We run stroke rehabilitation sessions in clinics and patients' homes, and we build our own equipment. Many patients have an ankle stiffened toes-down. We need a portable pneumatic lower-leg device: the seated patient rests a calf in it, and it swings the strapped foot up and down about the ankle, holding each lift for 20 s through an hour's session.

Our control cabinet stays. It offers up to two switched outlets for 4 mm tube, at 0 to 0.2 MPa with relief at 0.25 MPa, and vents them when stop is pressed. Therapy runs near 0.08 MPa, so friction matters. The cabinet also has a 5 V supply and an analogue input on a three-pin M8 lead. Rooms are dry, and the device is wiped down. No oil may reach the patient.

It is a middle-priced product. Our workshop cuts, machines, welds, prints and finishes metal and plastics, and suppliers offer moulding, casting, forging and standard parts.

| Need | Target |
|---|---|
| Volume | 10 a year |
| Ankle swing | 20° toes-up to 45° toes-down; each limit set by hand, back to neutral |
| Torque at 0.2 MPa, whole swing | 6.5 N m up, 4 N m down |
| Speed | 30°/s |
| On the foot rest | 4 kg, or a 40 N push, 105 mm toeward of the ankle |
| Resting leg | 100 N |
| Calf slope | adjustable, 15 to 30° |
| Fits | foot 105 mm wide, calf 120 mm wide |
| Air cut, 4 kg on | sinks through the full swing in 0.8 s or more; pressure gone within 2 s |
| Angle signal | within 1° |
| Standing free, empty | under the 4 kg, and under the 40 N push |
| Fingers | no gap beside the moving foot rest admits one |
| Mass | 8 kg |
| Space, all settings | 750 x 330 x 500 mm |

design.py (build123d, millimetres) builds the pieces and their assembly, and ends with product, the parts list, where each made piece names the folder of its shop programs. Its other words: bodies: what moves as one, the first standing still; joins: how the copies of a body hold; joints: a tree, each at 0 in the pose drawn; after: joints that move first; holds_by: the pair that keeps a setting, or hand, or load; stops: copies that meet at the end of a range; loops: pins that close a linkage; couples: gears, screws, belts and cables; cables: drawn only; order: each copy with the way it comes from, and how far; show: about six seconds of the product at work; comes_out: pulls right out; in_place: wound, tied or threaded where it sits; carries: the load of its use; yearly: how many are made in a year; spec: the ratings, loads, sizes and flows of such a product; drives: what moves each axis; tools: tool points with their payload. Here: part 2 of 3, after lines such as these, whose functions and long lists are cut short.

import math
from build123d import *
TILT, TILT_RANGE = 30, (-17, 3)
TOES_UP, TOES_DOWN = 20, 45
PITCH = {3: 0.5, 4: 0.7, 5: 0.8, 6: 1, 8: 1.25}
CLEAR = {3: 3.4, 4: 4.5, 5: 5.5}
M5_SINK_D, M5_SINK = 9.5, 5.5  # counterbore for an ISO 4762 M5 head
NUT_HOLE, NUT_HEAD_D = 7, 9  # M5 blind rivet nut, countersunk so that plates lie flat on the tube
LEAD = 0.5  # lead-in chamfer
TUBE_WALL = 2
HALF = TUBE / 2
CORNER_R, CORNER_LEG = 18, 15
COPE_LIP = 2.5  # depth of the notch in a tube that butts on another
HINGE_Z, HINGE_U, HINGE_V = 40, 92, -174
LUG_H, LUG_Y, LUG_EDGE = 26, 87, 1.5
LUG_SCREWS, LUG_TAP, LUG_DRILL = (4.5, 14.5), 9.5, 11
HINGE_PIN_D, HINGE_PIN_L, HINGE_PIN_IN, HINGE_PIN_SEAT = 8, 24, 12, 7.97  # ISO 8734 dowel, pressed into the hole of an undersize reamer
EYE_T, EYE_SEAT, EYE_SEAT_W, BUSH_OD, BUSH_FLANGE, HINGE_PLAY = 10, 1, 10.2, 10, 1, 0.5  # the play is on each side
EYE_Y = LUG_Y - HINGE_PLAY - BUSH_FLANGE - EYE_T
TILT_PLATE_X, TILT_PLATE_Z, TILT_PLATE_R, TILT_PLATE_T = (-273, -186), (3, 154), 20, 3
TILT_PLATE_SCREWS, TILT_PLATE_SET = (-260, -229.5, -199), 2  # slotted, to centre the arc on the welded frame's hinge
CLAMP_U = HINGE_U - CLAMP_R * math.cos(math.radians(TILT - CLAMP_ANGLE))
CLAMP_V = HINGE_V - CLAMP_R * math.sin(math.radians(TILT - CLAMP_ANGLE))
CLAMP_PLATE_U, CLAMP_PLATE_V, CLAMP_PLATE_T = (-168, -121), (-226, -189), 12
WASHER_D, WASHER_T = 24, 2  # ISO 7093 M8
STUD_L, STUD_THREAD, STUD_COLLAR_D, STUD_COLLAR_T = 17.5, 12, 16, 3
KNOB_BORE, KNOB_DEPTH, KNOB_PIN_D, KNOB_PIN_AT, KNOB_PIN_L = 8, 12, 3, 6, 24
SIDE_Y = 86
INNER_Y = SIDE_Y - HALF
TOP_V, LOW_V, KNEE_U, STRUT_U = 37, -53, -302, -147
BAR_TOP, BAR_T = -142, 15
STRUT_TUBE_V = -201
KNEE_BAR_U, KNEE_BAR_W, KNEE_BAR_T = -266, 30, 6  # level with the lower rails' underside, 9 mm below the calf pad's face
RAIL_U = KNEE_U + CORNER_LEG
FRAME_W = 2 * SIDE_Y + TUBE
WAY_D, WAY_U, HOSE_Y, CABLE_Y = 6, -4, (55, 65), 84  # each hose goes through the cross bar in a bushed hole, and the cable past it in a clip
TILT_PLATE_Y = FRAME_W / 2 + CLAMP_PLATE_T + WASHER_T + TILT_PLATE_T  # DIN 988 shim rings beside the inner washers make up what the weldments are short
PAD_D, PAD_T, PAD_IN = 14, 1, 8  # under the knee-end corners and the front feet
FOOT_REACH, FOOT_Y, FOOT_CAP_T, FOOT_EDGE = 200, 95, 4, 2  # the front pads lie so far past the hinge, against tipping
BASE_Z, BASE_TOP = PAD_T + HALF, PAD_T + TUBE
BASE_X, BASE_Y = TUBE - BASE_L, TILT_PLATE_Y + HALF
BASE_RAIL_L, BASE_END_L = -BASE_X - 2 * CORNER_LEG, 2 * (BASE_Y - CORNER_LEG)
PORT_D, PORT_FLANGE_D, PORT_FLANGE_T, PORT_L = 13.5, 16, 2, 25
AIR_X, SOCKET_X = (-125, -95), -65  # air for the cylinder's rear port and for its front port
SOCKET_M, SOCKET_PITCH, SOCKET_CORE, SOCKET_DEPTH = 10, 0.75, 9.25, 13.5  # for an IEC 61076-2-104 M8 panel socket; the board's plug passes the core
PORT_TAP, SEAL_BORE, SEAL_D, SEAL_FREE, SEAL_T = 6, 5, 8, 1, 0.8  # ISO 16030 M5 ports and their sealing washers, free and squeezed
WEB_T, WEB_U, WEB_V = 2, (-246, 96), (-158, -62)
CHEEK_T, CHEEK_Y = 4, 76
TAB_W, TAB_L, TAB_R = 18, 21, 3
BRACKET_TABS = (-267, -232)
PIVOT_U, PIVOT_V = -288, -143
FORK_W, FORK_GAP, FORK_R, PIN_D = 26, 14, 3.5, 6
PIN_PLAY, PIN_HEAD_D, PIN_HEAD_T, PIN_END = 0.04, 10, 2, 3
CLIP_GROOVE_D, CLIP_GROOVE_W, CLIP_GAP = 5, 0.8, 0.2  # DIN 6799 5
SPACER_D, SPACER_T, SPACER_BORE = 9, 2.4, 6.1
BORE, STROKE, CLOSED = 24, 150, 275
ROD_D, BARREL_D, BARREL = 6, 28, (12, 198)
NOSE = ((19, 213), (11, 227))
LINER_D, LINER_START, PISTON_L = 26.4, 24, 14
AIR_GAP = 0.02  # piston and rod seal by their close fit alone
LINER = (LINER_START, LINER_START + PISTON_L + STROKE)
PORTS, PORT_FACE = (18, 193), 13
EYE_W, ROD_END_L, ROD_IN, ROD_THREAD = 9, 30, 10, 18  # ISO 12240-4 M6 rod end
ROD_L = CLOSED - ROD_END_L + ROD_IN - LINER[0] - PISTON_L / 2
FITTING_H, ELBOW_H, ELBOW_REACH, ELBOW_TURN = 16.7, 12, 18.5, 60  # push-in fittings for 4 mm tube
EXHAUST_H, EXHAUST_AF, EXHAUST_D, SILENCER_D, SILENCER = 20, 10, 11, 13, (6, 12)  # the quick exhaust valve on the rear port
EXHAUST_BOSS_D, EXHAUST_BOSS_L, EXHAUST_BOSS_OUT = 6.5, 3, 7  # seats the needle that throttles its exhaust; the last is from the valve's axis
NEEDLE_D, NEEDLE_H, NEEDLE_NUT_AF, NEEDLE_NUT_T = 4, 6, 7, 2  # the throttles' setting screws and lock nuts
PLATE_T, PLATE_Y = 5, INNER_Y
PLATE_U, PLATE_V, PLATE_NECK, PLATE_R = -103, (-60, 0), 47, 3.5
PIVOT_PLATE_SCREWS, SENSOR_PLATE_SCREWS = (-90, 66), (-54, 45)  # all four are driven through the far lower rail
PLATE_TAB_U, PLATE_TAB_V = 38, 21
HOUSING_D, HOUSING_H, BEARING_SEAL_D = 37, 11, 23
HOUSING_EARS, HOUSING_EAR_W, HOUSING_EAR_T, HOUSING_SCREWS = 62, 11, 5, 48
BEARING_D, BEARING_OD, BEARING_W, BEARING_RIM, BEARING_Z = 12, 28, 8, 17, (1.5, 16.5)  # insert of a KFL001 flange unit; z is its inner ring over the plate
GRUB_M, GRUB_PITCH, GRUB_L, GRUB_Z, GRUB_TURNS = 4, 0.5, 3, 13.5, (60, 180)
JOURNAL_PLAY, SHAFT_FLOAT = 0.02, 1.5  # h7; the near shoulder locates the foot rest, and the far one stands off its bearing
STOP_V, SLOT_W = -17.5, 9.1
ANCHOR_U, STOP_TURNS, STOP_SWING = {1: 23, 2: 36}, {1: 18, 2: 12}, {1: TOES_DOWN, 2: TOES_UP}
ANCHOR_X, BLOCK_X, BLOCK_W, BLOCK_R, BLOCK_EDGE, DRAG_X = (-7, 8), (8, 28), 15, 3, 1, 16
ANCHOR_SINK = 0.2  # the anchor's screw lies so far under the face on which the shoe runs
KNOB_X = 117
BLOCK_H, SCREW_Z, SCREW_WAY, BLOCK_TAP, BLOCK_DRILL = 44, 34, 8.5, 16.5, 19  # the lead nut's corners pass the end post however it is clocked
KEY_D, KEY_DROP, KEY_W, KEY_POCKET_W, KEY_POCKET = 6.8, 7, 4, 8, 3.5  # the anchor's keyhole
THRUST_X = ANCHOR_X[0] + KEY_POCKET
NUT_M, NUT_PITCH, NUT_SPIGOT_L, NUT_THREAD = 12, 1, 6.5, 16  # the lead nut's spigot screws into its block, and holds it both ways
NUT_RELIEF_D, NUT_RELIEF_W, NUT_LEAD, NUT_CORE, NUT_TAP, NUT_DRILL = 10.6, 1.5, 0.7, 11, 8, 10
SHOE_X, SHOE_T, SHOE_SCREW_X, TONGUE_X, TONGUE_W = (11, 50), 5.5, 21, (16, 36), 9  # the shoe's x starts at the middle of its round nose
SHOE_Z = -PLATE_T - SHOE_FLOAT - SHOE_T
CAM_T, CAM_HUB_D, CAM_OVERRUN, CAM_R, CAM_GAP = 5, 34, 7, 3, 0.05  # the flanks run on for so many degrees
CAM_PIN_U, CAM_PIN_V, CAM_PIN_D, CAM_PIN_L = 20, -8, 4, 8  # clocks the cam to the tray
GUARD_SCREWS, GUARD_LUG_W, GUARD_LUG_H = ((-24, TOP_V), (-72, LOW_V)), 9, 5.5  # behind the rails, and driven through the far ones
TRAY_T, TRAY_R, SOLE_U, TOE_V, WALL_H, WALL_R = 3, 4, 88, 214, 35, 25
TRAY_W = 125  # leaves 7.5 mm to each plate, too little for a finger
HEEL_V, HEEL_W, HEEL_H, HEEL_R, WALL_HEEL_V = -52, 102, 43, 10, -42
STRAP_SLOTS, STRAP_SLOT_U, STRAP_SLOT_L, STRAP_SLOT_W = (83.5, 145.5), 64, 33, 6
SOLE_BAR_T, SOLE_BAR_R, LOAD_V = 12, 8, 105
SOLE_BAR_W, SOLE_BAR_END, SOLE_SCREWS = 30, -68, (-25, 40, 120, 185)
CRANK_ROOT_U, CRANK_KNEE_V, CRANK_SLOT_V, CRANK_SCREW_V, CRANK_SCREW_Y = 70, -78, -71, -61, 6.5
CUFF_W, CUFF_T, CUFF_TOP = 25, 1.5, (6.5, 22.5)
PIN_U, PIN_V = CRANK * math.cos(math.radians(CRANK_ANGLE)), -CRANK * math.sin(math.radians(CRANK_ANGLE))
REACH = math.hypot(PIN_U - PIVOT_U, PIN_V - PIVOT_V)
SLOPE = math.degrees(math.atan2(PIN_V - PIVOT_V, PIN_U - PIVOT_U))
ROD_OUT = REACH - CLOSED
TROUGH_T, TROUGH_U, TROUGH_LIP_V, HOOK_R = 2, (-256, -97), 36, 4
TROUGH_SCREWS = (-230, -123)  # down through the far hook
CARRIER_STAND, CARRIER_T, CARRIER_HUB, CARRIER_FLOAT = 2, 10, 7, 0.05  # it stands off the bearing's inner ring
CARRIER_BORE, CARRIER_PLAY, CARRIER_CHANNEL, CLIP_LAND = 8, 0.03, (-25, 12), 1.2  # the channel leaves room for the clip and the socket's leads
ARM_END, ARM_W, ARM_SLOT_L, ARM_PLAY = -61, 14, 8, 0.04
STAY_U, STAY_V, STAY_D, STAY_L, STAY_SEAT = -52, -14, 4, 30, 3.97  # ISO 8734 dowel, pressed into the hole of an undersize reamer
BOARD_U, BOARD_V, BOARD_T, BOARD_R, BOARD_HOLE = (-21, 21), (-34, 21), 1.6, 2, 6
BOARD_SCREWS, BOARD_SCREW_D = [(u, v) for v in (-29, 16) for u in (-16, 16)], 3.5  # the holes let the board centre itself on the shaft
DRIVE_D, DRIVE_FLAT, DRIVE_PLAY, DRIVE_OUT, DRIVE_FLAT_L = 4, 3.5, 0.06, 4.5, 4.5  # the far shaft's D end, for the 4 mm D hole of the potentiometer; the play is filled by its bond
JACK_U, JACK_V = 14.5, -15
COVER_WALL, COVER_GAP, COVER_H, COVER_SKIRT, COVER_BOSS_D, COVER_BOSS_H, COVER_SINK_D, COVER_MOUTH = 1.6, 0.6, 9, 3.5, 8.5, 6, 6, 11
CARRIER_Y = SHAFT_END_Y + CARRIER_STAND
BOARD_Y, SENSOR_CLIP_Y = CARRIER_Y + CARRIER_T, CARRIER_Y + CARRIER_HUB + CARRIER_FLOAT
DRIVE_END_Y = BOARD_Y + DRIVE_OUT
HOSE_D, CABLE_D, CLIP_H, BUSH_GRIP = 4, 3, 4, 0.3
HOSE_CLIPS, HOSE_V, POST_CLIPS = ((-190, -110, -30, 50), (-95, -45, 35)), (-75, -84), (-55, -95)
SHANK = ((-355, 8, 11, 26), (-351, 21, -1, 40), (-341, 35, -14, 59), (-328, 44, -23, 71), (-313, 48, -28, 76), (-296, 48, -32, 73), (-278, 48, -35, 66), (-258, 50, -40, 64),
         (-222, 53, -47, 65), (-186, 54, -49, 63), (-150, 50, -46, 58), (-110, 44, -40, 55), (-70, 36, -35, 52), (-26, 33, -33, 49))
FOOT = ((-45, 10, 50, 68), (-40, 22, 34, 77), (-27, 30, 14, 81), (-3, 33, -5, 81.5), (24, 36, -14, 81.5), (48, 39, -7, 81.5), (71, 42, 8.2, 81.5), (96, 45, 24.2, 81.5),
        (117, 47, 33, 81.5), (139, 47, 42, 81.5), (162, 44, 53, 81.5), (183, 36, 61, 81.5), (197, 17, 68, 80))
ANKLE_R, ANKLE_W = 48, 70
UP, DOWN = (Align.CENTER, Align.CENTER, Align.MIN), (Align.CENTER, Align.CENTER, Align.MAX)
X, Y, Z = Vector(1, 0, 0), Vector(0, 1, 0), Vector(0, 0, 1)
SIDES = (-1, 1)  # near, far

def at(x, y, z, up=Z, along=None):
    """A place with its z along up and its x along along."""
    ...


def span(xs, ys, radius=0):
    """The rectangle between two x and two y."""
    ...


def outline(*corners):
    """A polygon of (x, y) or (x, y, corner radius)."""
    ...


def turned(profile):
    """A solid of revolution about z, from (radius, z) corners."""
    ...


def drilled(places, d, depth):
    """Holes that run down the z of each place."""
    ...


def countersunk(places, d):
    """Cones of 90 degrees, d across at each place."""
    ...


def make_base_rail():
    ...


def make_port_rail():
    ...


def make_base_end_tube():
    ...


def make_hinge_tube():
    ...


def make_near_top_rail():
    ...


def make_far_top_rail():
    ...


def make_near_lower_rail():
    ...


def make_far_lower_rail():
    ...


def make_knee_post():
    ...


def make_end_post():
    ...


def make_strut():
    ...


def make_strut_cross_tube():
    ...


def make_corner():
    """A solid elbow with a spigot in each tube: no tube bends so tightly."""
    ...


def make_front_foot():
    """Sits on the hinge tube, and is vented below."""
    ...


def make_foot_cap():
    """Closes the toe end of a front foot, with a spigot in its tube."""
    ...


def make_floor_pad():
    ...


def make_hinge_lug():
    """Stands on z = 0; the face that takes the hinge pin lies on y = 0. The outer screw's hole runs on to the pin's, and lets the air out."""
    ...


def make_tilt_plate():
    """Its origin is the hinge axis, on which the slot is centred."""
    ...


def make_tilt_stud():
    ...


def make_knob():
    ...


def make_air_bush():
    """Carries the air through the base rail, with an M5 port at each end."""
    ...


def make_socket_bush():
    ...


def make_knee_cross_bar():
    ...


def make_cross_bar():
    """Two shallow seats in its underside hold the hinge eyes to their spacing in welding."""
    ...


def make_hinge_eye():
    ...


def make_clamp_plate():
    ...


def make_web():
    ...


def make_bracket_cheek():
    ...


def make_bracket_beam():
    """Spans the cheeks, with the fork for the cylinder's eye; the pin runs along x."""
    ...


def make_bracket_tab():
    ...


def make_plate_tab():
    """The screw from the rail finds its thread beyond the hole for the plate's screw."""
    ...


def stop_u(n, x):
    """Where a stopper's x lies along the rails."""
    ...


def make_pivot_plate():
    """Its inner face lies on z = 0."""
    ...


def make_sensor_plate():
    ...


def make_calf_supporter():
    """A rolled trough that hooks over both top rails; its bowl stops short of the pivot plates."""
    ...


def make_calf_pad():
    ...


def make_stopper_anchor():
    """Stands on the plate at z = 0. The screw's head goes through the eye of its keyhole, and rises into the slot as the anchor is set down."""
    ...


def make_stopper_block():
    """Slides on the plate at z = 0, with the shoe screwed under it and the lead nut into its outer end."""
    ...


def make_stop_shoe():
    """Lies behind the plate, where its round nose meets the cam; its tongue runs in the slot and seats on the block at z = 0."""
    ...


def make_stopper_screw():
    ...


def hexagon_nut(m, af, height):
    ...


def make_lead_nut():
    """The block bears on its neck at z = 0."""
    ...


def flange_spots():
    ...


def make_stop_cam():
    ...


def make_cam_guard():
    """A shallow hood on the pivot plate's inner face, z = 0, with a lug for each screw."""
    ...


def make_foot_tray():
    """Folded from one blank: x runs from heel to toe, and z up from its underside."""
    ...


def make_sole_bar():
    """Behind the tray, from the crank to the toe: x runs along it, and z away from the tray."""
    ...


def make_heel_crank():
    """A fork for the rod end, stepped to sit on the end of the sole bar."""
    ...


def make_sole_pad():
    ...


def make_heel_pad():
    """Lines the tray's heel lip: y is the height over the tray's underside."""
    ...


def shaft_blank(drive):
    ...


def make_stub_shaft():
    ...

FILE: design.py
def make_sensor_shaft():
    with BuildPart() as shaft:
        add(shaft_blank(True))
        add(Pos(Z=SENSOR_CLIP_Y) * ring(CLIP_GROOVE_D, BEARING_D, CLIP_GROOVE_W), mode=Mode.SUBTRACT)
        with Locations((DRIVE_FLAT - DRIVE_PLAY / 2, 0, DRIVE_END_Y)):
            Box(DRIVE_D, DRIVE_D, DRIVE_FLAT_L, align=DOWN, mode=Mode.SUBTRACT)
    return shaft.part


def pivot_pin_profile():
    r, head, groove, end = (PIN_D - PIN_PLAY) / 2, PIN_HEAD_D / 2, FORK_W + CLIP_GAP, FORK_W + PIN_END
    return [(0, -PIN_HEAD_T), (head - 0.3, -PIN_HEAD_T), (head, 0.3 - PIN_HEAD_T), (head, 0), (r, 0), (r, groove), (CLIP_GROOVE_D / 2, groove), (CLIP_GROOVE_D / 2, groove + CLIP_GROOVE_W),
            (r, groove + CLIP_GROOVE_W), (r, end - LEAD), (r - LEAD, end), (0, end)]


def make_pivot_pin():
    return turned(pivot_pin_profile())


def ring(bore, outside, height):
    with BuildPart() as part:
        Cylinder(outside / 2, height, align=UP)
        Hole(bore / 2)
    return part.part


def make_eye_spacer():
    return ring(SPACER_BORE, SPACER_D, SPACER_T)


# ---------------------------------------------------------------- angle sensor

def carrier_outline():
    (u0, u1), (v0, v1), low, high = BOARD_U, BOARD_V, STAY_V - ARM_W / 2, STAY_V + ARM_W / 2
    corners = [(u1, v0, BOARD_R), (u0, v0, BOARD_R), (u0, low, PLATE_R), (ARM_END, low, PLATE_R), (ARM_END, high, PLATE_R), (u0, high, PLATE_R), (u0, v1, BOARD_R), (u1, v1, BOARD_R)]
    return outline(*[(u, -v, r) for u, v, r in corners])


def arm_slot():
    with BuildSketch() as slot:
        with Locations((STAY_U, -STAY_V)):
            SlotOverall(ARM_SLOT_L, STAY_D + ARM_PLAY)
    return slot.sketch


def make_sensor_carrier():
    """Turns on the shaft between a shoulder, at z = 0, and a clip; it bears the board on two ribs, and its arm slides on the stay pin."""
    with BuildPart() as carrier:
        extrude(carrier_outline(), CARRIER_T, dir=Z)
        extrude(Pos(Z=CARRIER_HUB) * span((ARM_END, BOARD_U[1]), [-v for v in CARRIER_CHANNEL]), CARRIER_T, dir=Z, mode=Mode.SUBTRACT)
        extrude(arm_slot(), CARRIER_HUB, mode=Mode.SUBTRACT)
        drilled([at(0, 0, CARRIER_HUB)], CARRIER_BORE, CARRIER_HUB)
        countersunk([at(0, 0, 0, -Z)], CARRIER_BORE + 2 * LEAD)
        drilled([at(u, -v, CARRIER_T) for u, v in BOARD_SCREWS], 3, CARRIER_T)
    return carrier.part


def make_sensor_board():
    """Seen from outside the far side: x is u, and y is -v."""
    with BuildPart() as board:
        extrude(span(BOARD_U, [-v for v in BOARD_V], BOARD_R), BOARD_T)
        drilled([at(0, 0, BOARD_T)], BOARD_HOLE, BOARD_T)
        drilled([at(u, -v, BOARD_T) for u, v in BOARD_SCREWS], BOARD_SCREW_D, BOARD_T)
    return board.part


def make_sensor_cover():
    """A hood whose bosses press on the board at z = 0, with a mouth for the plug."""
    def around(d):
        return span((BOARD_U[0] - d, BOARD_U[1] + d), (-BOARD_V[1] - d, -BOARD_V[0] + d), BOARD_R + d)

    bosses = [at(u, -v, COVER_H) for u, v in BOARD_SCREWS]
    with BuildPart() as cover:
        extrude(Pos(Z=-COVER_SKIRT) * around(COVER_GAP + COVER_WALL), COVER_H + COVER_SKIRT)
        fillet(cover.edges().group_by(Axis.Z)[-1], 1.5)
        extrude(Pos(Z=-COVER_SKIRT) * around(COVER_GAP), COVER_H + COVER_SKIRT - COVER_WALL, mode=Mode.SUBTRACT)
        with Locations(*bosses):
            Cylinder(COVER_BOSS_D / 2, COVER_H, align=DOWN)
            CounterBoreHole(CLEAR[3] / 2, COVER_SINK_D / 2, COVER_H - COVER_BOSS_H)
        with Locations((BOARD_U[1] + COVER_WALL, -JACK_V, -COVER_SKIRT)):
            Box(3 * COVER_WALL, COVER_MOUTH, COVER_SKIRT + COVER_BOSS_H, align=UP, mode=Mode.SUBTRACT)
    return cover.part


# ---------------------------------------------------------------- bought parts

def make_cylinder_barrel():
    """From the rear pin along z; both M5 ports face +y."""
    (back, front), ((nose_d, nose), (gland_d, gland)), r, guide = BARREL, NOSE, BARREL_D / 2, ROD_D / 2 + AIR_GAP
    with BuildPart() as barrel:
        add(turned([(0, back), (r - 1, back), (r, back + 1), (r, front - 1), (r - 1, front), (nose_d / 2, front), (nose_d / 2, nose - 1), (nose_d / 2 - 1, nose), (gland_d / 2, nose), (gland_d / 2, gland),
                    (guide, gland), (guide, LINER[1]), (LINER_D / 2, LINER[1]), (LINER_D / 2, LINER[0]), (2, LINER[0]), (2, PORTS[0] - 2), (0, PORTS[0] - 2)]))
        extrude(Plane.XZ * outline((-8, back), (-8, -8, 7.9), (8, -8, 7.9), (8, back)), EYE_W / 2, both=True)
        drilled([at(0, EYE_W / 2, 0, Y)], PIN_D + 0.02, EYE_W)
        drilled([at(0, r + 1, z, Y) for z in PORTS], 9.6, r + 1 - PORT_FACE)
        drilled([at(0, PORT_FACE, z, Y) for z in PORTS], 5, PORT_TAP)
        drilled([at(0, PORT_FACE, PORTS[0], Y)], 2.5, PORT_FACE)
        drilled([at(0, PORT_FACE - PORT_TAP + 1, PORTS[1])], 1.6, PORTS[1] - LINER[1] + 1)
    return barrel.part


def make_cylinder_liner():
    return ring(BORE, LINER_D, LINER[1] - LINER[0])


def make_cylinder_piston():
    with BuildPart() as piston:
        Cylinder(BORE / 2 - AIR_GAP, PISTON_L, align=UP)
        drilled([at(0, 0, PISTON_L)], ROD_D, PISTON_L / 2)
    return piston.part


def make_cylinder_rod():
    return turned([(0, 0), (ROD_D / 2, 0), (ROD_D / 2, ROD_L - 0.6), (ROD_D / 2 - 0.6, ROD_L), (0, ROD_L)])


def make_rod_end():
    """The ball's centre is the origin, its bore runs along y, and the shank points to -z."""
    with BuildPart() as body:
        Cylinder(9, 6.75, rotation=(90, 0, 0))
        fillet(body.edges().filter_by(GeomType.CIRCLE), 1)
        with Locations((0, 0, -ROD_END_L)):
            Cylinder(5, 22.3, align=UP)
        with BuildSketch(Plane.XY.offset(-ROD_END_L)):
            RegularPolygon(5.5, 6, major_radius=False)
        extrude(amount=5)
        drilled([at(0, 0, -ROD_END_L, -Z)], ROD_D, 12)
        Sphere(6.38, mode=Mode.SUBTRACT)
    return body.part


def make_rod_end_ball():
    with BuildPart() as ball:
        Sphere(6.35, rotation=(90, 0, 0))
        Box(13, EYE_W, 13, mode=Mode.INTERSECT)
        drilled([at(0, EYE_W, 0, Y)], PIN_D, 2 * EYE_W)
    return ball.part


def make_bearing_housing():
    """Seats on the plate at z = 0; the insert swivels 2 degrees in its ball seat."""
    with BuildPart() as housing:
        with BuildSketch() as flange:
            Circle(HOUSING_D / 2)
            SlotOverall(HOUSING_EARS, HOUSING_EAR_W)
            fillet(flange.vertices().filter_by(lambda v: abs(v.X) < HOUSING_D / 2 and abs(v.Y) > 1), PLATE_R)
        extrude(amount=HOUSING_EAR_T)
        Cylinder(HOUSING_D / 2, HOUSING_H, align=UP)
        fillet(housing.edges().group_by(Axis.Z)[-1], 2)
        with Locations((0, 0, HOUSING_H / 2)):
            Sphere(BEARING_OD / 2 + 0.02, mode=Mode.SUBTRACT)
        drilled([at(way * HOUSING_SCREWS / 2, 0, HOUSING_EAR_T) for way in SIDES], CLEAR[5], HOUSING_EAR_T)
    return housing.part


def make_bearing_outer_ring():
    """With its two seals and the balls between them; its middle is the origin."""
    with BuildPart() as outer:
        Sphere(BEARING_OD / 2)
        Cylinder(BEARING_OD, BEARING_W, mode=Mode.INTERSECT)
        Hole(BEARING_RIM / 2 + 0.05)
        drilled([at(0, 0, way * BEARING_W / 2, way * Z) for way in SIDES], BEARING_SEAL_D, 0.5)
    return outer.part


def grub_places():
    """Two grub screws in the inner ring's long end hold it on the shaft."""
    return [Rot(Z=turn) * at((BEARING_D - JOURNAL_PLAY) / 2 + GRUB_L, 0, GRUB_Z, X) for turn in GRUB_TURNS]


def make_bearing_inner_ring():
    with BuildPart() as inner:
        add(Pos(Z=BEARING_Z[0]) * ring(BEARING_D, BEARING_RIM, BEARING_Z[1] - BEARING_Z[0]))
        drilled(grub_places(), GRUB_M, GRUB_L + 1)
    return inner.part


def make_bearing_grub():
    return socket_head(turned([*shank(GRUB_M, GRUB_L), (0, 0)]), 0, 2, 1.8)


def make_hinge_bush():
    bore = HINGE_PIN_D / 2 + 0.025
    return turned([(bore, -9), (4.55, -9), (BUSH_OD / 2, -8.2), (BUSH_OD / 2, 0), (7.5, 0), (7.5, BUSH_FLANGE), (bore + LEAD, BUSH_FLANGE), (bore, BUSH_FLANGE - LEAD)])


def dowel(d, length):
    """ISO 8734: the end at z = 0 has the lead-in."""
    r, lead = d / 2, 0.2 * d
    return turned([(0, 0), (r - lead * math.tan(math.radians(15)), 0), (r, lead), (r, length, 0.08 * d), (0, length)])


def make_hinge_pin():
    return dowel(HINGE_PIN_D, HINGE_PIN_L)


def make_stay_pin():
    return dowel(STAY_D, STAY_L)


def socket_head(body, top, af, depth):
    with BuildPart() as screw:
        add(body)
        with BuildSketch(Plane.XY.offset(top)):
            RegularPolygon(af / 2, 6, major_radius=False)
        extrude(amount=-depth, mode=Mode.SUBTRACT)
    return screw.part


def shank(m, length):
    return [(0, -length), (0.38 * m, -length), (m / 2, 0.12 * m - length), (m / 2, 0)]


def make_cap_screw(m, length):
    r = {3: 5.5, 4: 7, 5: 8.5}[m] / 2
    return socket_head(turned([*shank(m, length), (r, 0), (r, 0.9 * m), (0.9 * r, m), (0, m)]), m, {3: 2.5, 4: 3, 5: 4}[m], 0.55 * m)


def make_button_screw(m, length):
    r, h = 0.95 * m, 0.55 * m
    return socket_head(turned([*shank(m, length), (r, 0), (r, 0.15 * h), (0.9 * r, 0.4 * h), (0.68 * r, 0.76 * h), (0.4 * r, h), (0, h)]), h, {4: 2.5, 5: 3}[m], 0.6 * h)


def make_countersunk_screw(m, length):
    r = 1.12 * m
    return socket_head(turned([*shank(m, length)[:3], (m / 2, m / 2 - r), (r, 0), (0, 0)]), 0, {4: 2.5, 5: 3}[m], 0.44 * m)


def make_drag_screw():
    """The end of its nylon tip is the origin."""
    return socket_head(turned([(0, 3), (1.5, 3), (1.5, 1.6), (2.4, 1.6), (3, 2.2), (3, 5.4), (2.4, 6), (0, 6)]), 6, 3, 2)


def make_drag_tip():
    return turned([(0, 0), (1.26, 0), (1.5, 0.24), (1.5, 3), (0, 3)])


def make_rivet_nut():
    body, head = NUT_HOLE / 2 - 0.05, NUT_HEAD_D / 2
    return turned([(2.5, -12), (body - 0.4, -12), (body, -11.6), (body, body - head), (head, 0), (2.8, 0), (2.8, -6), (2.5, -6)])


def make_large_washer():
    return ring(8.4, WASHER_D, WASHER_T)


def make_spring_pin(d, length):
    """As it sits in its hole; free, it is 0.3 to 0.6 larger."""
    with BuildPart() as pin:
        Cylinder(d / 2, length)
        chamfer(pin.edges().filter_by(GeomType.CIRCLE), 0.1 * d)
        Hole(0.3 * d)
        with Locations((d / 2, 0, 0)):
            Box(d, 0.12 * d, length, mode=Mode.SUBTRACT)
    return pin.part


def make_e_clip():
    with BuildPart() as clip:
        add(ring(CLIP_GROOVE_D, 11, 0.7))
        extrude(outline((0, -2.1), (2, -2.1), (6, -3), (6, 3), (2, 2.1), (0, 2.1)), 0.7, mode=Mode.SUBTRACT)
    return clip.part


def fitting_stud(af):
    """The M5 stud and hexagon of an air fitting, which seats at z = 0."""
    with BuildPart() as stud:
        add(turned([*shank(5, 4), (0, 0)]))
        with BuildSketch():
            RegularPolygon(af / 2, 6, major_radius=False)
        extrude(amount=4)
    return stud.part


def make_air_fitting():
    with BuildPart() as fitting:
        add(fitting_stud(10))
        add(turned([(0, 4), (4.9, 4), (4.9, 14), (4.3, 14.5), (2.95, 14.5), (2.95, 15.6), (4, 15.6), (4, FITTING_H), (0, FITTING_H)]))
        drilled([at(0, 0, FITTING_H)], 4.2, 15)
        drilled([at(0, 0, FITTING_H)], 2.5, 21)
    return fitting.part


def make_port_seal():
    return ring(SEAL_BORE, SEAL_D, SEAL_FREE)


def grommet(lead, hole, length):
    """Squeezed into its hole, it grips the lead."""
    bore, outside, flange = lead / 2, (hole + BUSH_GRIP) / 2, hole / 2 + 1
    return turned([(bore, -length), (outside - 0.5, -length), (outside, 0.8 - length), (outside, 0), (flange, 0), (flange, 1), (bore + 0.5, 1), (bore, 0.5)])

def make_hose_bush():
    """One from each side lines the whole hole in the cross bar."""
    return grommet(HOSE_D, WAY_D, BAR_T / 2)


def make_cable_bush():
    """Slit along one side, it goes over a lead that has its plugs on."""
    with BuildPart() as bush:
        add(grommet(CABLE_D, SOCKET_CORE, 7))
        Box(SOCKET_CORE, 0.2, 16, align=(Align.MIN, Align.CENTER, Align.CENTER), mode=Mode.SUBTRACT)
    return bush.part


def needle():
    """A throttle's slotted setting screw and its lock nut; the needle inside is left out."""
    with BuildPart() as screw:
        with BuildSketch():
            RegularPolygon(NEEDLE_NUT_AF / 2, 6, major_radius=False)
        extrude(amount=NEEDLE_NUT_T)
        Cylinder(NEEDLE_D / 2, NEEDLE_H, align=UP)
        with Locations((0, 0, NEEDLE_H)):
            Box(NEEDLE_D, 0.8, 1.2, align=DOWN, mode=Mode.SUBTRACT)
    return screw.part


def make_air_elbow():
    mouth = at(ELBOW_REACH, 0, ELBOW_H, X)
    with BuildPart() as elbow:
        add(fitting_stud(8))
        add(turned([(0, 4), (5.3, 4), (5.3, 21, 1), (0, 21)]))
        add(Pos(Z=21) * needle())
        add(mouth * turned([(0, -ELBOW_REACH), (5, -ELBOW_REACH), (5, -2.2), (2.95, -2.2), (2.95, -1.1), (4, -1.1), (4, 0), (0, 0)]))
        drilled([mouth], 4.2, 15)
        drilled([mouth], 2.8, ELBOW_REACH + 1.5)
        drilled([at(0, 0, ELBOW_H)], 2.5, ELBOW_H + 4)
    return elbow.part


def make_exhaust_valve():
    """Fed at its far end; it blows off past a needle throttle and through the sintered ring."""
    r, ring_r, (z0, z1) = EXHAUST_D / 2, SILENCER_D / 2, SILENCER
    with BuildPart() as valve:
        add(fitting_stud(EXHAUST_AF))
        add(turned([(0, 4), (r, 4), (r, z0), (ring_r, z0), (ring_r, z1), (r, z1), (r, EXHAUST_H - LEAD), (r - LEAD, EXHAUST_H), (0, EXHAUST_H)]))
        with Locations(at(0, EXHAUST_BOSS_OUT, (z0 + z1) / 2, Y)):
            Cylinder(EXHAUST_BOSS_D / 2, EXHAUST_BOSS_L, align=DOWN)
            add(needle())
        drilled([at(0, 0, EXHAUST_H)], 5, PORT_TAP)
        drilled([at(0, 0, EXHAUST_H)], 2.5, EXHAUST_H + 4)
    return valve.part


def make_signal_socket():
    pins = [place.position for place in PolarLocations(1.7, 3, 30).local_locations]
    with BuildPart() as socket:
        add(turned([(0, -12), (SOCKET_M / 2, -12), (SOCKET_M / 2, 0), (6.5, 0), (6.5, 2.6), (6.1, 3), (4, 3), (4, -4), (2.7, -4), (2.7, 2.5), (0, 2.5)]))
        drilled([at(p.X, p.Y, 2.5) for p in pins], 1.05, 7)
        with Locations(*[(p.X, p.Y, -12) for p in pins]):
            Cylinder(0.7, 3, align=DOWN)
    return socket.part


def make_potentiometer():
    with BuildPart() as case:
        extrude(outline((-5.5, -5.5, 4), (5.5, -5.5, 4), (5.5, 6.5), (-5.5, 6.5)), 2.1)
        drilled([at(0, 0, 2.1)], 6.2, 2.1)
    return case.part


def make_potentiometer_rotor():
    with BuildPart() as rotor:
        with BuildSketch():
            Circle(3.05)
            with BuildSketch(mode=Mode.SUBTRACT):
                Circle(DRIVE_D / 2)
                with Locations((DRIVE_FLAT, 0)):
                    Rectangle(DRIVE_D, DRIVE_D, mode=Mode.SUBTRACT)
        extrude(amount=2.1)
    return rotor.part


def make_board_socket():
    """JST PH, three poles, side entry: pin 2 is the origin and the mouth faces +x."""
    with BuildPart() as socket:
        extrude(span((-1.35, 6.25), (-3.95, 3.95)), 4.8)
        extrude(Pos(Z=0.6) * span((0.25, 6.25), (-3.4, 3.4)), 3.6, mode=Mode.SUBTRACT)
        extrude(Pos(Z=4.2) * span((2, 6.25), (-1.5, 1.5)), 0.6, mode=Mode.SUBTRACT)  # keyway
    return socket.part


def make_board_plug():
    with BuildPart() as plug:
        extrude(Pos(Z=0.6) * span((0.25, 6.25), (-3.35, 3.35)), 3.55)
        extrude(Pos(Z=0.6) * span((6.25, 8), (-3.9, 3.9)), 4.2)
        extrude(Pos(Z=4.15) * span((2.2, 6.25), (-1.4, 1.4)), 0.65)  # key
    return plug.part


def make_clip(lead):
    """Stuck on at z = 0; the lead runs along x."""
    with BuildPart() as clip:
        Box(12, 12, 1, align=UP)
        Box(6, 7, CLIP_H + 3, align=UP)
        drilled([at(6, 0, CLIP_H, X)], lead, 12)
        with Locations((0, 0, CLIP_H)):
            Box(6, 0.6 * lead, 3, align=UP, mode=Mode.SUBTRACT)
    return clip.part


def make_cuff():
    """Over the instep, through both lower slots, and back over the walls' edges onto itself."""
    edge, mid, root = SOLE_U - WALL_H, (TRAY_W - TRAY_T) / 2, SOLE_U - WALL_H - 0.6
    vs, held = (STRAP_SLOTS[0] - CUFF_W / 2, STRAP_SLOTS[0] + CUFF_W / 2), STRAP_SLOT_U - STRAP_SLOT_W / 2
    with BuildPart() as cuff:
        for d, mode in ((0, Mode.ADD), (CUFF_T, Mode.SUBTRACT)):
            for v, top in zip(vs, CUFF_TOP):
                with BuildSketch(Plane.XY.offset(v)):
                    with Locations((root, 0)):
                        Ellipse(root - top - d, mid - 1 - d)
            loft(ruled=True, mode=mode)
        split(bisect_by=Plane.YZ.offset(root), keep=Keep.BOTTOM)
        with BuildSketch(Plane.XY.offset(vs[0])):
            with Locations(*[((edge + held) / 2, side * mid) for side in SIDES]):
                RectangleRounded(held - edge + 2 * CUFF_T, TRAY_T + 2 * CUFF_T, CUFF_T)
                Rectangle(held - edge, TRAY_T, mode=Mode.SUBTRACT)
        extrude(amount=CUFF_W)
    return cuff.part


def oval(plane, half, low, high):
    """A limb's section: half wide along the plane's x, from low to high along its y."""
    turns = [k * math.pi / 8 for k in range(16)]
    points = [plane.from_local_coords((half * math.sin(t), (low + high) / 2 - (high - low) / 2 * math.cos(t), 0)) for t in turns]
    return Face(Wire([Edge.make_spline(points, periodic=True, parameters=list(range(17)))]))


def make_dummy_shank():
    with BuildPart() as leg:
        loft([oval(Plane.YZ.offset(u), *row) for u, *row in SHANK])
        Cylinder(ANKLE_R + 1, TRAY_W, rotation=(90, 0, 0), mode=Mode.SUBTRACT)
    return leg.part


def make_dummy_foot():
    with BuildPart() as foot:
        loft([oval(Plane((0, 0, v), x_dir=-Y, z_dir=Z), *row) for v, *row in FOOT])
        add(Rot(90, 0, 0) * turned([(0, -ANKLE_W / 2), (ANKLE_R, -ANKLE_W / 2, 30), (ANKLE_R, ANKLE_W / 2, 30), (0, ANKLE_W / 2)]))
    return foot.part


# ---------------------------------------------------------------- places

FRAME = Pos(0, 0, HINGE_Z) * Rot(0, TILT, 0) * Pos(-HINGE_U, 0, -HINGE_V)
CYLINDER = FRAME * Pos(PIVOT_U, 0, PIVOT_V) * Rot(0, 90 - SLOPE, 0)
EXHAUST = CYLINDER * at(0, PORT_FACE + SEAL_T, PORTS[0], Y, Z)
ELBOWS = [EXHAUST * Pos(Z=EXHAUST_H + SEAL_T) * Rot(0, 0, -ELBOW_TURN), CYLINDER * at(0, PORT_FACE + SEAL_T, PORTS[1], Y, -Z)]
TRAY = FRAME * at(SOLE_U, 0, 0, -X, Z)
BOARD = FRAME * at(0, BOARD_Y, 0, Y)
JACK = BOARD * Pos(JACK_U, -JACK_V, BOARD_T)
STOPPERS = [FRAME * at(stop_u(n, 0), -PLATE_Y, STOP_V, -Y, SIDES[n - 1] * X) for n in ANCHOR_U]
CLAMPS = [FRAME * at(CLAMP_U, side * (TILT_PLATE_Y + WASHER_T), CLAMP_V, side * Y) for side in SIDES]
KNOBS = [place * Pos(Z=STUD_COLLAR_T) for place in CLAMPS] + [place * at(KNOB_X, 0, SCREW_Z, X) for place in STOPPERS]
FORKS = [FRAME * at(u, 0, v, Y) for u, v in ((PIVOT_U, PIVOT_V), (PIN_U, PIN_V))]
PORT_OUT = BASE_Y + HALF + PORT_FLANGE_T
FITTINGS = [at(x, y, BASE_Z, way) * Pos(Z=SEAL_T) for x in AIR_X for y, way in ((PORT_OUT, Y), (PORT_OUT - PORT_L, -Y))]
HOSE_BUSHES = [FRAME * at(HINGE_U + WAY_U, y, v, way) for y in HOSE_Y for v, way in ((BAR_TOP, Z), (BAR_TOP - BAR_T, -Z))]
BEARINGS = [FRAME * at(0, side * PLATE_Y, 0, side * Y) for side in SIDES]
TILT_NUTS = [at(x, side * TILT_PLATE_Y, BASE_Z, -side * Y) for side in SIDES for x in TILT_PLATE_SCREWS]
PLATE_NUTS = [FRAME * at(u, -INNER_Y, LOW_V, Y) for u in PIVOT_PLATE_SCREWS]
TROUGH_NUTS = [FRAME * at(u, SIDE_Y, TOP_V + HALF) for u in TROUGH_SCREWS]
BRACKET_NUTS = [FRAME * at(u, side * SIDE_Y, LOW_V - HALF, -Z, -side * X) for side in SIDES for u in BRACKET_TABS]
PLATE_TABS = [FRAME * at(way * PLATE_TAB_U, side * SIDE_Y, TOP_V - HALF, -Z, -side * X) for side in SIDES for way in SIDES]
BASE_CORNERS = [at(x, side * BASE_Y, BASE_Z, (way * X).cross(-side * Y), way * X) for x, way in ((BASE_X, 1), (0, -1)) for side in SIDES]
LOOP_CORNERS = [FRAME * at(u, side * SIDE_Y, v, a.cross(b), a) for side in SIDES for u, v, a, b in ((KNEE_U, LOW_V, X, Z), (KNEE_U, TOP_V, X, -Z), (HINGE_U, TOP_V, -X, -Z))]
WEB_Y = INNER_Y - WEB_T
HOSE_HOLDS = [[FRAME * at(u, WEB_Y, v, -Y) for u in row] for row, v in zip(HOSE_CLIPS, HOSE_V)]
CABLE_HOLDS = [FRAME * at(HINGE_U, FRAME_W / 2, v, Y, -Z) for v in POST_CLIPS] + [FRAME * at(HINGE_U - HALF, CABLE_Y, BAR_TOP - BAR_T / 2, -X, -Z)]


def flat(side, inner, thickness, u=0, v=0):
    """Stands a plate upright with its x along u and its y along v, its inner face at inner from the middle."""
    return at(u, side * inner + (thickness if side > 0 else 0), v, -Y)


if __name__ == "__main__":
    corner, rivet_nut, knob, washer, spacer = make_corner(), make_rivet_nut(), make_knob(), make_large_washer(), make_eye_spacer()
    m5x30, m5x16, m4x10, m3x16 = make_cap_screw(5, 30), make_cap_screw(5, 16), make_cap_screw(4, 10), make_cap_screw(3, 16)
    button_m5x16, button_m4x12, countersunk_m5x20 = make_button_screw(5, 16), make_button_screw(4, 12), make_countersunk_screw(5, 20)
    bracket_tab, plate_tab, pad, spring_pin = make_bracket_tab(), make_plate_tab(), make_floor_pad(), make_spring_pin(KNOB_PIN_D, KNOB_PIN_L)
    piston_z = LINER[0] + ROD_OUT

    assembly = Compound(children=[
        Pos(BASE_X + CORNER_LEG, -BASE_Y, BASE_Z) * make_base_rail(),  # Base rail-1
        Pos(BASE_X + CORNER_LEG, BASE_Y, BASE_Z) * make_port_rail(),  # Port rail-1
        at(BASE_X, -BASE_END_L / 2, BASE_Z, Z, Y) * make_base_end_tube(),  # Base end tube-1
        at(0, -BASE_END_L / 2, BASE_Z, Z, Y) * make_hinge_tube(),  # Hinge tube-1
        *[place * corner for place in BASE_CORNERS + LOOP_CORNERS],  # Corner
        *[at(HALF - COPE_LIP, side * FOOT_Y, BASE_Z, Y, X) * make_front_foot() for side in SIDES],  # Front foot
        *[at(FOOT_REACH + PAD_D / 2, side * FOOT_Y, BASE_Z, X) * make_foot_cap() for side in SIDES],  # Foot cap
        *[Pos(x, side * y, 0) * pad for x, y in ((BASE_X, BASE_Y - PAD_IN), (FOOT_REACH, FOOT_Y)) for side in SIDES],  # Floor pad
        *[place * rivet_nut for place in TILT_NUTS + PLATE_NUTS + TROUGH_NUTS + BRACKET_NUTS],  # Rivet nut
        *[at(0, side * LUG_Y, BASE_TOP, Z, side * X) * make_hinge_lug() for side in SIDES],  # Hinge lug
        *[at(0, side * (LUG_Y + y), BASE_TOP - TUBE_WALL, -Z) * m4x10 for side in SIDES for y in LUG_SCREWS],  # Lug screw
        *[flat(side, TILT_PLATE_Y - TILT_PLATE_T, TILT_PLATE_T, 0, HINGE_Z) * make_tilt_plate() for side in SIDES],  # Tilt plate
        *[place * Pos(Z=t) * button_m5x16 for nuts, t in ((TILT_NUTS, TILT_PLATE_T), (PLATE_NUTS, PLATE_T)) for place in nuts],  # Plate screw
        *[at(x, BASE_Y + HALF, BASE_Z, Y) * make_air_bush() for x in AIR_X],  # Air bush
        at(SOCKET_X, BASE_Y + HALF, BASE_Z, Y) * make_socket_bush(),  # Socket bush-1
        *[place * make_air_fitting() for place in FITTINGS],  # Air fitting
        *[place * Pos(Z=-(SEAL_T + SEAL_FREE) / 2) * make_port_seal() for place in [*FITTINGS, EXHAUST, *ELBOWS]],  # Port seal
        at(SOCKET_X, PORT_OUT, BASE_Z, Y) * make_signal_socket(),  # Signal socket-1
        *[at(0, side * (LUG_Y + HINGE_PIN_IN), HINGE_Z, -side * Y) * make_hinge_pin() for side in SIDES],  # Hinge pin

        FRAME * Pos(RAIL_U, -SIDE_Y, TOP_V) * make_near_top_rail(),  # Near top rail-1
        FRAME * Pos(RAIL_U, SIDE_Y, TOP_V) * make_far_top_rail(),  # Far top rail-1
        FRAME * Pos(RAIL_U, -SIDE_Y, LOW_V) * make_near_lower_rail(),  # Near lower rail-1
        FRAME * Pos(RAIL_U, SIDE_Y, LOW_V) * make_far_lower_rail(),  # Far lower rail-1
        *[FRAME * at(KNEE_U, side * SIDE_Y, LOW_V + CORNER_LEG, -X) * make_knee_post() for side in SIDES],  # Knee post
        *[FRAME * at(HINGE_U, side * SIDE_Y, BAR_TOP, -X) * make_end_post() for side in SIDES],  # End post
        *[FRAME * at(STRUT_U, side * SIDE_Y, STRUT_TUBE_V + HALF, -X) * make_strut() for side in SIDES],  # Strut
        FRAME * at(KNEE_BAR_U, 0, LOW_V - HALF, Z, Y) * make_knee_cross_bar(),  # Knee cross bar-1
        FRAME * at(STRUT_U, -FRAME_W / 2, STRUT_TUBE_V, Z, Y) * make_strut_cross_tube(),  # Strut cross tube-1
        FRAME * at(HINGE_U, 0, BAR_TOP, Z, Y) * make_cross_bar(),  # Cross bar-1
        *[FRAME * flat(side, EYE_Y, EYE_T, HINGE_U, HINGE_V) * make_hinge_eye() for side in SIDES],  # Hinge eye
        *[at(0, side * (EYE_Y + EYE_T), HINGE_Z, side * Y) * make_hinge_bush() for side in SIDES],  # Hinge bush
        *[FRAME * flat(side, FRAME_W / 2, CLAMP_PLATE_T, CLAMP_U, CLAMP_V) * make_clamp_plate() for side in SIDES],  # Clamp plate
        *[FRAME * flat(side, WEB_Y, WEB_T) * make_web() for side in SIDES],  # Web
        *[place * make_tilt_stud() for place in CLAMPS],  # Tilt stud
        *[place * Pos(Z=z) * washer for place in CLAMPS for z in (-WASHER_T, -2 * WASHER_T - TILT_PLATE_T)],  # Clamp washer
        *[place * knob for place in KNOBS],  # Knob
        *[place * at(0, 0, KNOB_PIN_AT, Y) * spring_pin for place in KNOBS],  # Knob pin

        *[FRAME * flat(side, CHEEK_Y, CHEEK_T) * make_bracket_cheek() for side in SIDES],  # Bracket cheek
        FRAME * at(PIVOT_U, 0, PIVOT_V, Z, -Y) * make_bracket_beam(),  # Bracket beam-1
        *[place * bracket_tab for place in BRACKET_NUTS],  # Bracket tab
        *[place * Pos(Z=TAB_L - M5_SINK) * m5x30 for place in BRACKET_NUTS],  # Bracket screw
        *[place * plate_tab for place in PLATE_TABS],  # Plate tab
        *[place * at(0, 0, -TUBE_WALL, -Z) * make_cap_screw(4, 20) for place in PLATE_TABS],  # Tab screw
        *[FRAME * at(way * PLATE_TAB_U, side * (PLATE_Y - PLATE_T), PLATE_TAB_V, -side * Y) * button_m4x12 for side in SIDES for way in SIDES],  # Hanger screw
        FRAME * flat(-1, PLATE_Y - PLATE_T, PLATE_T) * make_pivot_plate(),  # Pivot plate-1
        FRAME * flat(1, PLATE_Y - PLATE_T, PLATE_T) * make_sensor_plate(),  # Sensor plate-1
        *[FRAME * at(u, INNER_Y + TUBE_WALL, LOW_V, Y) * make_cap_screw(4, 8) for u in SENSOR_PLATE_SCREWS],  # Rail screw
        *[place * make_bearing_housing() for place in BEARINGS],  # Bearing housing
        *[place * Pos(Z=HOUSING_H / 2) * make_bearing_outer_ring() for place in BEARINGS],  # Bearing outer ring
        *[place * make_bearing_inner_ring() for place in BEARINGS],  # Bearing inner ring
        *[place * grub * make_bearing_grub() for place in BEARINGS for grub in grub_places()],  # Bearing grub
        *[place * Pos(way * HOUSING_SCREWS / 2, 0, HOUSING_EAR_T) * make_cap_screw(5, 10) for place in BEARINGS for way in SIDES],  # Housing screw
        FRAME * make_calf_supporter(),  # Calf supporter-1
        FRAME * make_calf_pad(),  # Calf pad-1
        *[place * Pos(Z=TROUGH_T) * button_m5x16 for place in TROUGH_NUTS],  # Supporter screw

        *[place * make_stopper_anchor() for place in STOPPERS],  # Stopper anchor
        *[place * at(0, 0, ANCHOR_SINK - PLATE_T, -Z) * countersunk_m5x20 for place in STOPPERS],  # Anchor screw
        *[place * make_stopper_block() for place in STOPPERS],  # Stopper block
        *[place * at(BLOCK_X[1], 0, SCREW_Z, X, Y) * make_lead_nut() for place in STOPPERS],  # Lead nut
        *[place * make_stop_shoe() for place in STOPPERS],  # Stop shoe
        *[place * at(SHOE_SCREW_X, 0, SHOE_Z, -Z) * countersunk_m5x20 for place in STOPPERS],  # Shoe screw
        *[place * at(THRUST_X, 0, SCREW_Z, X) * make_stopper_screw() for place in STOPPERS],  # Stopper screw
        *[place * Pos(DRAG_X, 0, SCREW_Z + 4) * make_drag_screw() for place in STOPPERS],  # Drag screw
        *[place * Pos(DRAG_X, 0, SCREW_Z + 4) * make_drag_tip() for place in STOPPERS],  # Drag tip
        FRAME * at(0, PLATE_T - PLATE_Y, 0, -Y) * make_cam_guard(),  # Cam guard-1
        *[FRAME * at(u, PLATE_T + GUARD_LUG_H - PLATE_Y, v, Y) * make_cap_screw(3, 10) for u, v in GUARD_SCREWS],  # Guard screw

        TRAY * make_foot_tray(),  # Foot tray-1
        TRAY * Pos(Z=TRAY_T) * make_sole_pad(),  # Sole pad-1
        TRAY * at(HEEL_V + TRAY_T, 0, 0, X, Y) * make_heel_pad(),  # Heel pad-1
        FRAME * at(SOLE_U, 0, 0, X, Z) * make_sole_bar(),  # Sole bar-1
        *[TRAY * Pos(v, 0, TRAY_T) * make_countersunk_screw(4, 12) for v in SOLE_SCREWS],  # Sole screw
        FRAME * at(0, 0, 0, -Y) * make_heel_crank(),  # Heel crank-1
        *[FRAME * at(SOLE_U + SOLE_BAR_T - M5_SINK, way * CRANK_SCREW_Y, CRANK_SCREW_V, X) * m5x16 for way in SIDES],  # Crank screw
        FRAME * flat(-1, TRAY_W / 2, CAM_T) * make_stop_cam(),  # Stop cam-1
        FRAME * at(CAM_PIN_U, (TRAY_T - CAM_T - TRAY_W) / 2, CAM_PIN_V, Y) * make_spring_pin(CAM_PIN_D, CAM_PIN_L),  # Cam pin-1
        FRAME * at(0, 0, 0, -Y) * make_stub_shaft(),  # Stub shaft-1
        FRAME * at(0, 0, 0, Y) * make_sensor_shaft(),  # Sensor shaft-1
        *[FRAME * at(p.X, -TRAY_W / 2 - CAM_T, p.Y, -Y) * button_m4x12 for p in flange_spots()],  # Cam screw
        *[FRAME * at(p.X, TRAY_W / 2, p.Y, Y) * make_button_screw(4, 8) for p in flange_spots()],  # Shaft screw
        FRAME * make_cuff(),  # Cuff-1

        CYLINDER * make_cylinder_barrel(),  # Cylinder barrel-1
        CYLINDER * Pos(Z=LINER[0]) * make_cylinder_liner(),  # Cylinder liner-1
        CYLINDER * Pos(Z=piston_z) * make_cylinder_piston(),  # Cylinder piston-1
        CYLINDER * Pos(Z=piston_z + PISTON_L / 2) * make_cylinder_rod(),  # Cylinder rod-1
        EXHAUST * make_exhaust_valve(),  # Exhaust valve-1
        *[place * make_air_elbow() for place in ELBOWS],  # Air elbow
        CYLINDER * Pos(Z=REACH - ROD_END_L - 3) * hexagon_nut(ROD_D, 10, 3),  # Jam nut-1
        CYLINDER * Pos(Z=REACH) * make_rod_end(),  # Rod end-1
        CYLINDER * Pos(Z=REACH) * make_rod_end_ball(),  # Rod end ball-1
        *[place * Pos(Z=-FORK_W / 2) * make_pivot_pin() for place in FORKS],  # Pivot pin
        *[place * Pos(Z=way * (FORK_GAP + EYE_W) / 4 - SPACER_T / 2) * spacer for place in FORKS for way in SIDES],  # Eye spacer
        *[place * Pos(Z=FORK_W / 2 + CLIP_GAP + 0.05) * make_e_clip() for place in FORKS],  # E-clip

        FRAME * at(STAY_U, PLATE_Y - PLATE_T + STAY_L, STAY_V, -Y) * make_stay_pin(),  # Stay pin-1
        FRAME * at(0, CARRIER_Y, 0, Y) * make_sensor_carrier(),  # Sensor carrier-1
        FRAME * at(0, SENSOR_CLIP_Y + 0.05, 0, Y) * make_e_clip(),  # E-clip-3
        BOARD * make_sensor_board(),  # Sensor board-1
        BOARD * Pos(Z=BOARD_T) * make_potentiometer(),  # Potentiometer-1
        BOARD * Pos(Z=BOARD_T) * make_potentiometer_rotor(),  # Potentiometer rotor-1
        JACK * make_board_socket(),  # Board socket-1
        JACK * make_board_plug(),  # Board plug-1
        BOARD * Pos(Z=BOARD_T) * make_sensor_cover(),  # Sensor cover-1
        *[BOARD * Pos(u, -v, BOARD_T + COVER_BOSS_H) * m3x16 for u, v in BOARD_SCREWS],  # Cover screw
        *[place * make_clip(HOSE_D) for row in HOSE_HOLDS for place in row],  # Hose clip
        *[place * make_clip(CABLE_D) for place in CABLE_HOLDS],  # Cable clip
        *[place * make_hose_bush() for place in HOSE_BUSHES],  # Hose bush
        at(SOCKET_X, PORT_OUT - PORT_L, BASE_Z, -Y) * make_cable_bush(),  # Cable bush-1

        FRAME * make_dummy_shank(),  # Dummy shank-1
        FRAME * make_dummy_foot(),  # Dummy foot-1
    ])


# ---------------------------------------------------------------- product

def point(place, *local):
    return [round(c, 3) for c in (place * Pos(*local)).position]


def heading(place, *local):
    return [round(c, 6) for c in (place * Pos(*local)).position - place.position]


def copies(name, *numbers):
    """copies("Pin", 2, 4) are Pin-2 to Pin-4; with no number, Pin-1."""
    first, last = (numbers[0], numbers[-1]) if numbers else (1, 1)
    return [f"{name}-{n}" for n in range(first, last + 1)]


def ones(*names):
    return [f"{name}-1" for name in names]


def pairs(*names):
    return [f"{name}-{n}" for name in names for n in (1, 2)]


def thread(male, d, start, end, pitch=None):
    return {"male": male, "d": d, "pitch": pitch or PITCH[d], "from": list(start), "to": list(end)}

def made(material, finish, *names, **more):
    return {name: {"folder": name.lower().replace(" ", "_"), "material": material, "finish": finish, **more} for name in names}


def bought(name, material, finish, grams, *threads, **more):
    return {"bought": name, "material": material, "finish": finish, "grams": grams, **({"threads": list(threads)} if threads else {}), **more}


def put(what, way, travel):
    return {"put": [what] if isinstance(what, str) else what, "from": way, "travel": travel}


def first(what):
    return {"put": [what] if isinstance(what, str) else what}


ALU, SHEET, STAINLESS, MILD, STEEL = "aluminium 6061-T6", "aluminium 5052-H32", "stainless steel 303", "mild steel S235", "alloy steel 42CrMo4"
GREY, BROWN, BLUE, RED, SKIN = "#9c9aab paint", "#6b635b paint", "#1410be paint", "#d80808 paint", "#c4ae7e plastic"
BRONZE, CHAMPAGNE = "#6b635b anodised", "#ab968a anodised"
AIR_CYLINDER = "low-friction air cylinder 24 x 150, double-acting, glass liner, graphite piston, rear eye, M5 ports, 45 N a bar, 7 bar"
ROD_END = "lined rod end, ISO 12240-4 series K, female M6, ball 6 x 9"
SENSOR = "hollow-shaft rotary potentiometer 10k, 333 degrees, 4 mm D hole, surface mount, 5 V"
BEARING_UNIT = "self-aligning two-bolt flange bearing unit KFL001, shaft 12, bolts 48 apart, two grub screws, C0 2.4 kN"
DRAG_SCREW = "set screw with nylon tip M6 x 6, socket 3"
M5_STUD = thread(True, 5, (0, 0, 0), (0, 0, -4))
TO_TOE, TO_KNEE, ABOVE, BELOW = heading(FRAME, 1, 0, 0), heading(FRAME, -1, 0, 0), heading(FRAME, 0, 0, 1), heading(FRAME, 0, 0, -1)
NEAR, FAR, TOP, UNDER, ALONG_ROD = [0, -1, 0], [0, 1, 0], [0, 0, 1], [0, 0, -1], heading(CYLINDER, 0, 0, 1)
OUTSIDE, INSIDE, NAMED = {1: NEAR, 2: FAR}, {1: FAR, 2: NEAR}, {1: "Near", 2: "Far"}
STOPPER_NAMES, OUTWARD, INWARD = {1: "toes-down", 2: "toes-up"}, {1: TO_KNEE, 2: TO_TOE}, {1: TO_TOE, 2: TO_KNEE}
LEADS = {"Hose": HOSE_D, "Cable": CABLE_D}
ONE_TURN = 360
KNOB_TURNS = 9  # until a tilt knob is off its thread
STOPS_OPEN = {f"{name} screw": STOP_TURNS[n] * ONE_TURN for n, name in STOPPER_NAMES.items()}

# Therapy takes 0.07 to 0.09 MPa, and 0.08 gives 36 N on the sole. The regulator's range and the relief valve's setting, in MPa
REGULATOR, RELIEF = 0.2, 0.25
# The drive is rated as it lifts its load, where the crank's lever is shortest, with the toes fully up.
TOP_PIN = Vector(PIN_U, PIN_V).rotate(Axis.Z, TOES_UP)
LEVER = TOP_PIN.cross((TOP_PIN - Vector(PIVOT_U, PIVOT_V)).normalized()).length
RATED, PEAK = (round(mpa * math.pi * BORE ** 2 / 4 * LEVER / 1000, 1) for mpa in (REGULATOR, RELIEF))


def side_welds(n):
    top, low, (low_corner, knee_corner, toe_corner) = f"{NAMED[n]} top rail-1", f"{NAMED[n]} lower rail-1", copies("Corner", 3 * n + 2, 3 * n + 4)
    knee, post, strut, web = f"Knee post-{n}", f"End post-{n}", f"Strut-{n}", f"Web-{n}"
    return [(low, low_corner), (low_corner, knee), (knee, knee_corner), (knee_corner, top), (top, toe_corner), (toe_corner, post), (post, low), (low, strut), (web, low), (web, strut), (web, post),
            (low, "Knee cross bar-1"), (strut, "Strut cross tube-1"), (post, "Cross bar-1"), ("Cross bar-1", f"Hinge eye-{n}"), (f"Clamp plate-{n}", "Strut cross tube-1"),
            ("Base end tube-1", f"Corner-{n}"), ("Hinge tube-1", f"Corner-{n + 2}"), ("Hinge tube-1", f"Front foot-{n}"), (f"Front foot-{n}", f"Foot cap-{n}"), *[(("Base rail-1", "Port rail-1")[n - 1], f"Corner-{k}") for k in (n, n + 2)],
            (f"Bracket cheek-{n}", "Bracket beam-1"), *[(f"Bracket cheek-{n}", tab) for tab in copies("Bracket tab", 2 * n - 1, 2 * n)]]


NUT_HOSTS = [f"{rail} rail-1" for rail, count in (("Base", 3), ("Port", 3), ("Near lower", 2), ("Far top", 2), ("Near lower", 2), ("Far lower", 2)) for _ in range(count)]


def side_loop_steps(n):
    low_corner, knee_corner, toe_corner = copies("Corner", 3 * n + 2, 3 * n + 4)
    return [first(f"Knee post-{n}"), put(low_corner, BELOW, 20), put(knee_corner, ABOVE, 20), put([f"{NAMED[n]} top rail-1", f"{NAMED[n]} lower rail-1"], TO_TOE, 30),
            {"group": f"post {n}", "steps": [first(f"End post-{n}"), put(toe_corner, ABOVE, 20)]}, put(f"@post {n}", TO_TOE, 30), put(f"Strut-{n}", BELOW, 30), put(f"Web-{n}", INSIDE[n], 30)]


def knob_steps(n, shaft, way):
    return [first(shaft), put(f"Knob-{n}", way, 30), put(f"Knob pin-{n}", heading(KNOBS[n - 1], 0, 1, 0), 40)]


def plate_steps(n, plate):
    """The tabs are screwed to the plate on the bench, and to the top rail from above."""
    tabs, hangers, screws = (copies(name, 2 * n - 1, 2 * n) for name in ("Plate tab", "Hanger screw", "Tab screw"))
    stay = [put("Stay pin-1", INSIDE[n], 35)] if n == 2 else []
    return [{"group": f"plate {n}", "steps": [first(plate), *stay, put(tabs, OUTSIDE[n], 20), put(hangers, INSIDE[n], 20)]}, put(f"@plate {n}", INSIDE[n], 35), put(screws, ABOVE, 45)]


def stopper_steps(n):
    hooking = {"put": [f"Stopper anchor-{n}"], "path": [heading(STOPPERS[n - 1], 0, 0, KEY_DROP), heading(STOPPERS[n - 1], -20, 0, 0)]}
    return [{"group": f"stopper {n}", "steps": [
                first(f"Stopper block-{n}"), put(f"Lead nut-{n}", OUTWARD[n], 15), {"group": f"stopper screw {n}", "steps": knob_steps(n + 2, f"Stopper screw-{n}", OUTWARD[n])},
                put(f"@stopper screw {n}", OUTWARD[n], 55), put([f"Drag screw-{n}", f"Drag tip-{n}"], NEAR, 15), hooking]},
            put(f"@stopper {n}", NEAR, 30), *[put(f"{name}-{n}", FAR, 25) for name in ("Anchor screw", "Stop shoe", "Shoe screw")]]


def bearing_steps(n):
    unit = [f"Bearing {part}-{n}" for part in ("housing", "outer ring", "inner ring")] + copies("Bearing grub", 2 * n - 1, 2 * n)
    return [put(unit, OUTSIDE[n], 40), put(copies("Housing screw", 2 * n - 1, 2 * n), OUTSIDE[n], 20)]


def cable(d, finish, *through):
    return {"d": d, "finish": finish, "through": [[body, point(place, *spot), heading(place, *way)] for body, place, spot, way in through]}


def hose(k, finish, loop, *bend):
    """From a port's elbow by a slack loop to the far web, along it, through the cross bar and past the hinge to the base rail."""
    y = HOSE_Y[k]
    return cable(HOSE_D, finish,
                 ("barrel", ELBOWS[k], (ELBOW_REACH, 0, ELBOW_H), (1, 0, 0)),
                 ("frame", FRAME, *loop),
                 *[("frame", place, (0, 0, CLIP_H), (1, 0, 0)) for place in HOSE_HOLDS[k]],
                 *[("frame", FRAME, spot, way) for spot, way in bend],
                 *[("frame", FRAME, (HINGE_U + WAY_U, y, v), (0, 0, -1)) for v in (BAR_TOP + 2, BAR_TOP - BAR_T - 1)],
                 ("base", GROUND, (-16, y, BASE_TOP), (-0.6, 0, -0.8)),
                 ("base", GROUND, (-58, y - 3, BASE_Z - 3), (-1, 0.1, 0)),
                 ("base", FITTINGS[2 * k + 1], (0, 0, FITTING_H), (0, 0, -1)))


GROUND = Location()
product = {
    "name": "Pneumatic lower-leg rehabilitation device",
    "yearly": 10,
    "pieces": {
        **made(ALU, GREY, "Base rail", "Port rail", "Base end tube", "Hinge tube", "Corner", "Near top rail", "Far top rail", "Near lower rail", "Far lower rail",
               "Knee post", "End post", "Strut", "Knee cross bar", "Strut cross tube", "Cross bar", "Hinge eye", "Front foot", "Foot cap"),
        **made(ALU, GREY, "Clamp plate", threads=[thread(False, 8, (0, 0, 0), (0, 0, CLAMP_PLATE_T))]),
        **made(SHEET, GREY, "Web"),
        **made(MILD, BROWN, "Tilt plate", "Bracket cheek", "Bracket beam", "Bracket tab"),
        **made(ALU, BRONZE, "Hinge lug", "Plate tab"),
        **made(ALU, CHAMPAGNE, "Pivot plate", "Sensor plate"),
        **made(ALU, "aluminium", "Stopper anchor"),
        **made(ALU, "aluminium", "Stopper block", threads=[thread(False, NUT_M, (BLOCK_X[1], 0, SCREW_Z), (BLOCK_X[1] - NUT_TAP, 0, SCREW_Z), NUT_PITCH)]),
        **made(ALU, "aluminium", "Air bush", "Socket bush"),
        **made(ALU, BLUE, "Sole bar", "Heel crank"),
        **made(SHEET, BLUE, "Foot tray"),
        **made(SHEET, "#45423f paint", "Calf supporter"),
        **made("foam", "dark grey foam", "Calf pad", "Sole pad", "Heel pad"),
        **made("rubber", "black rubber", "Floor pad"),
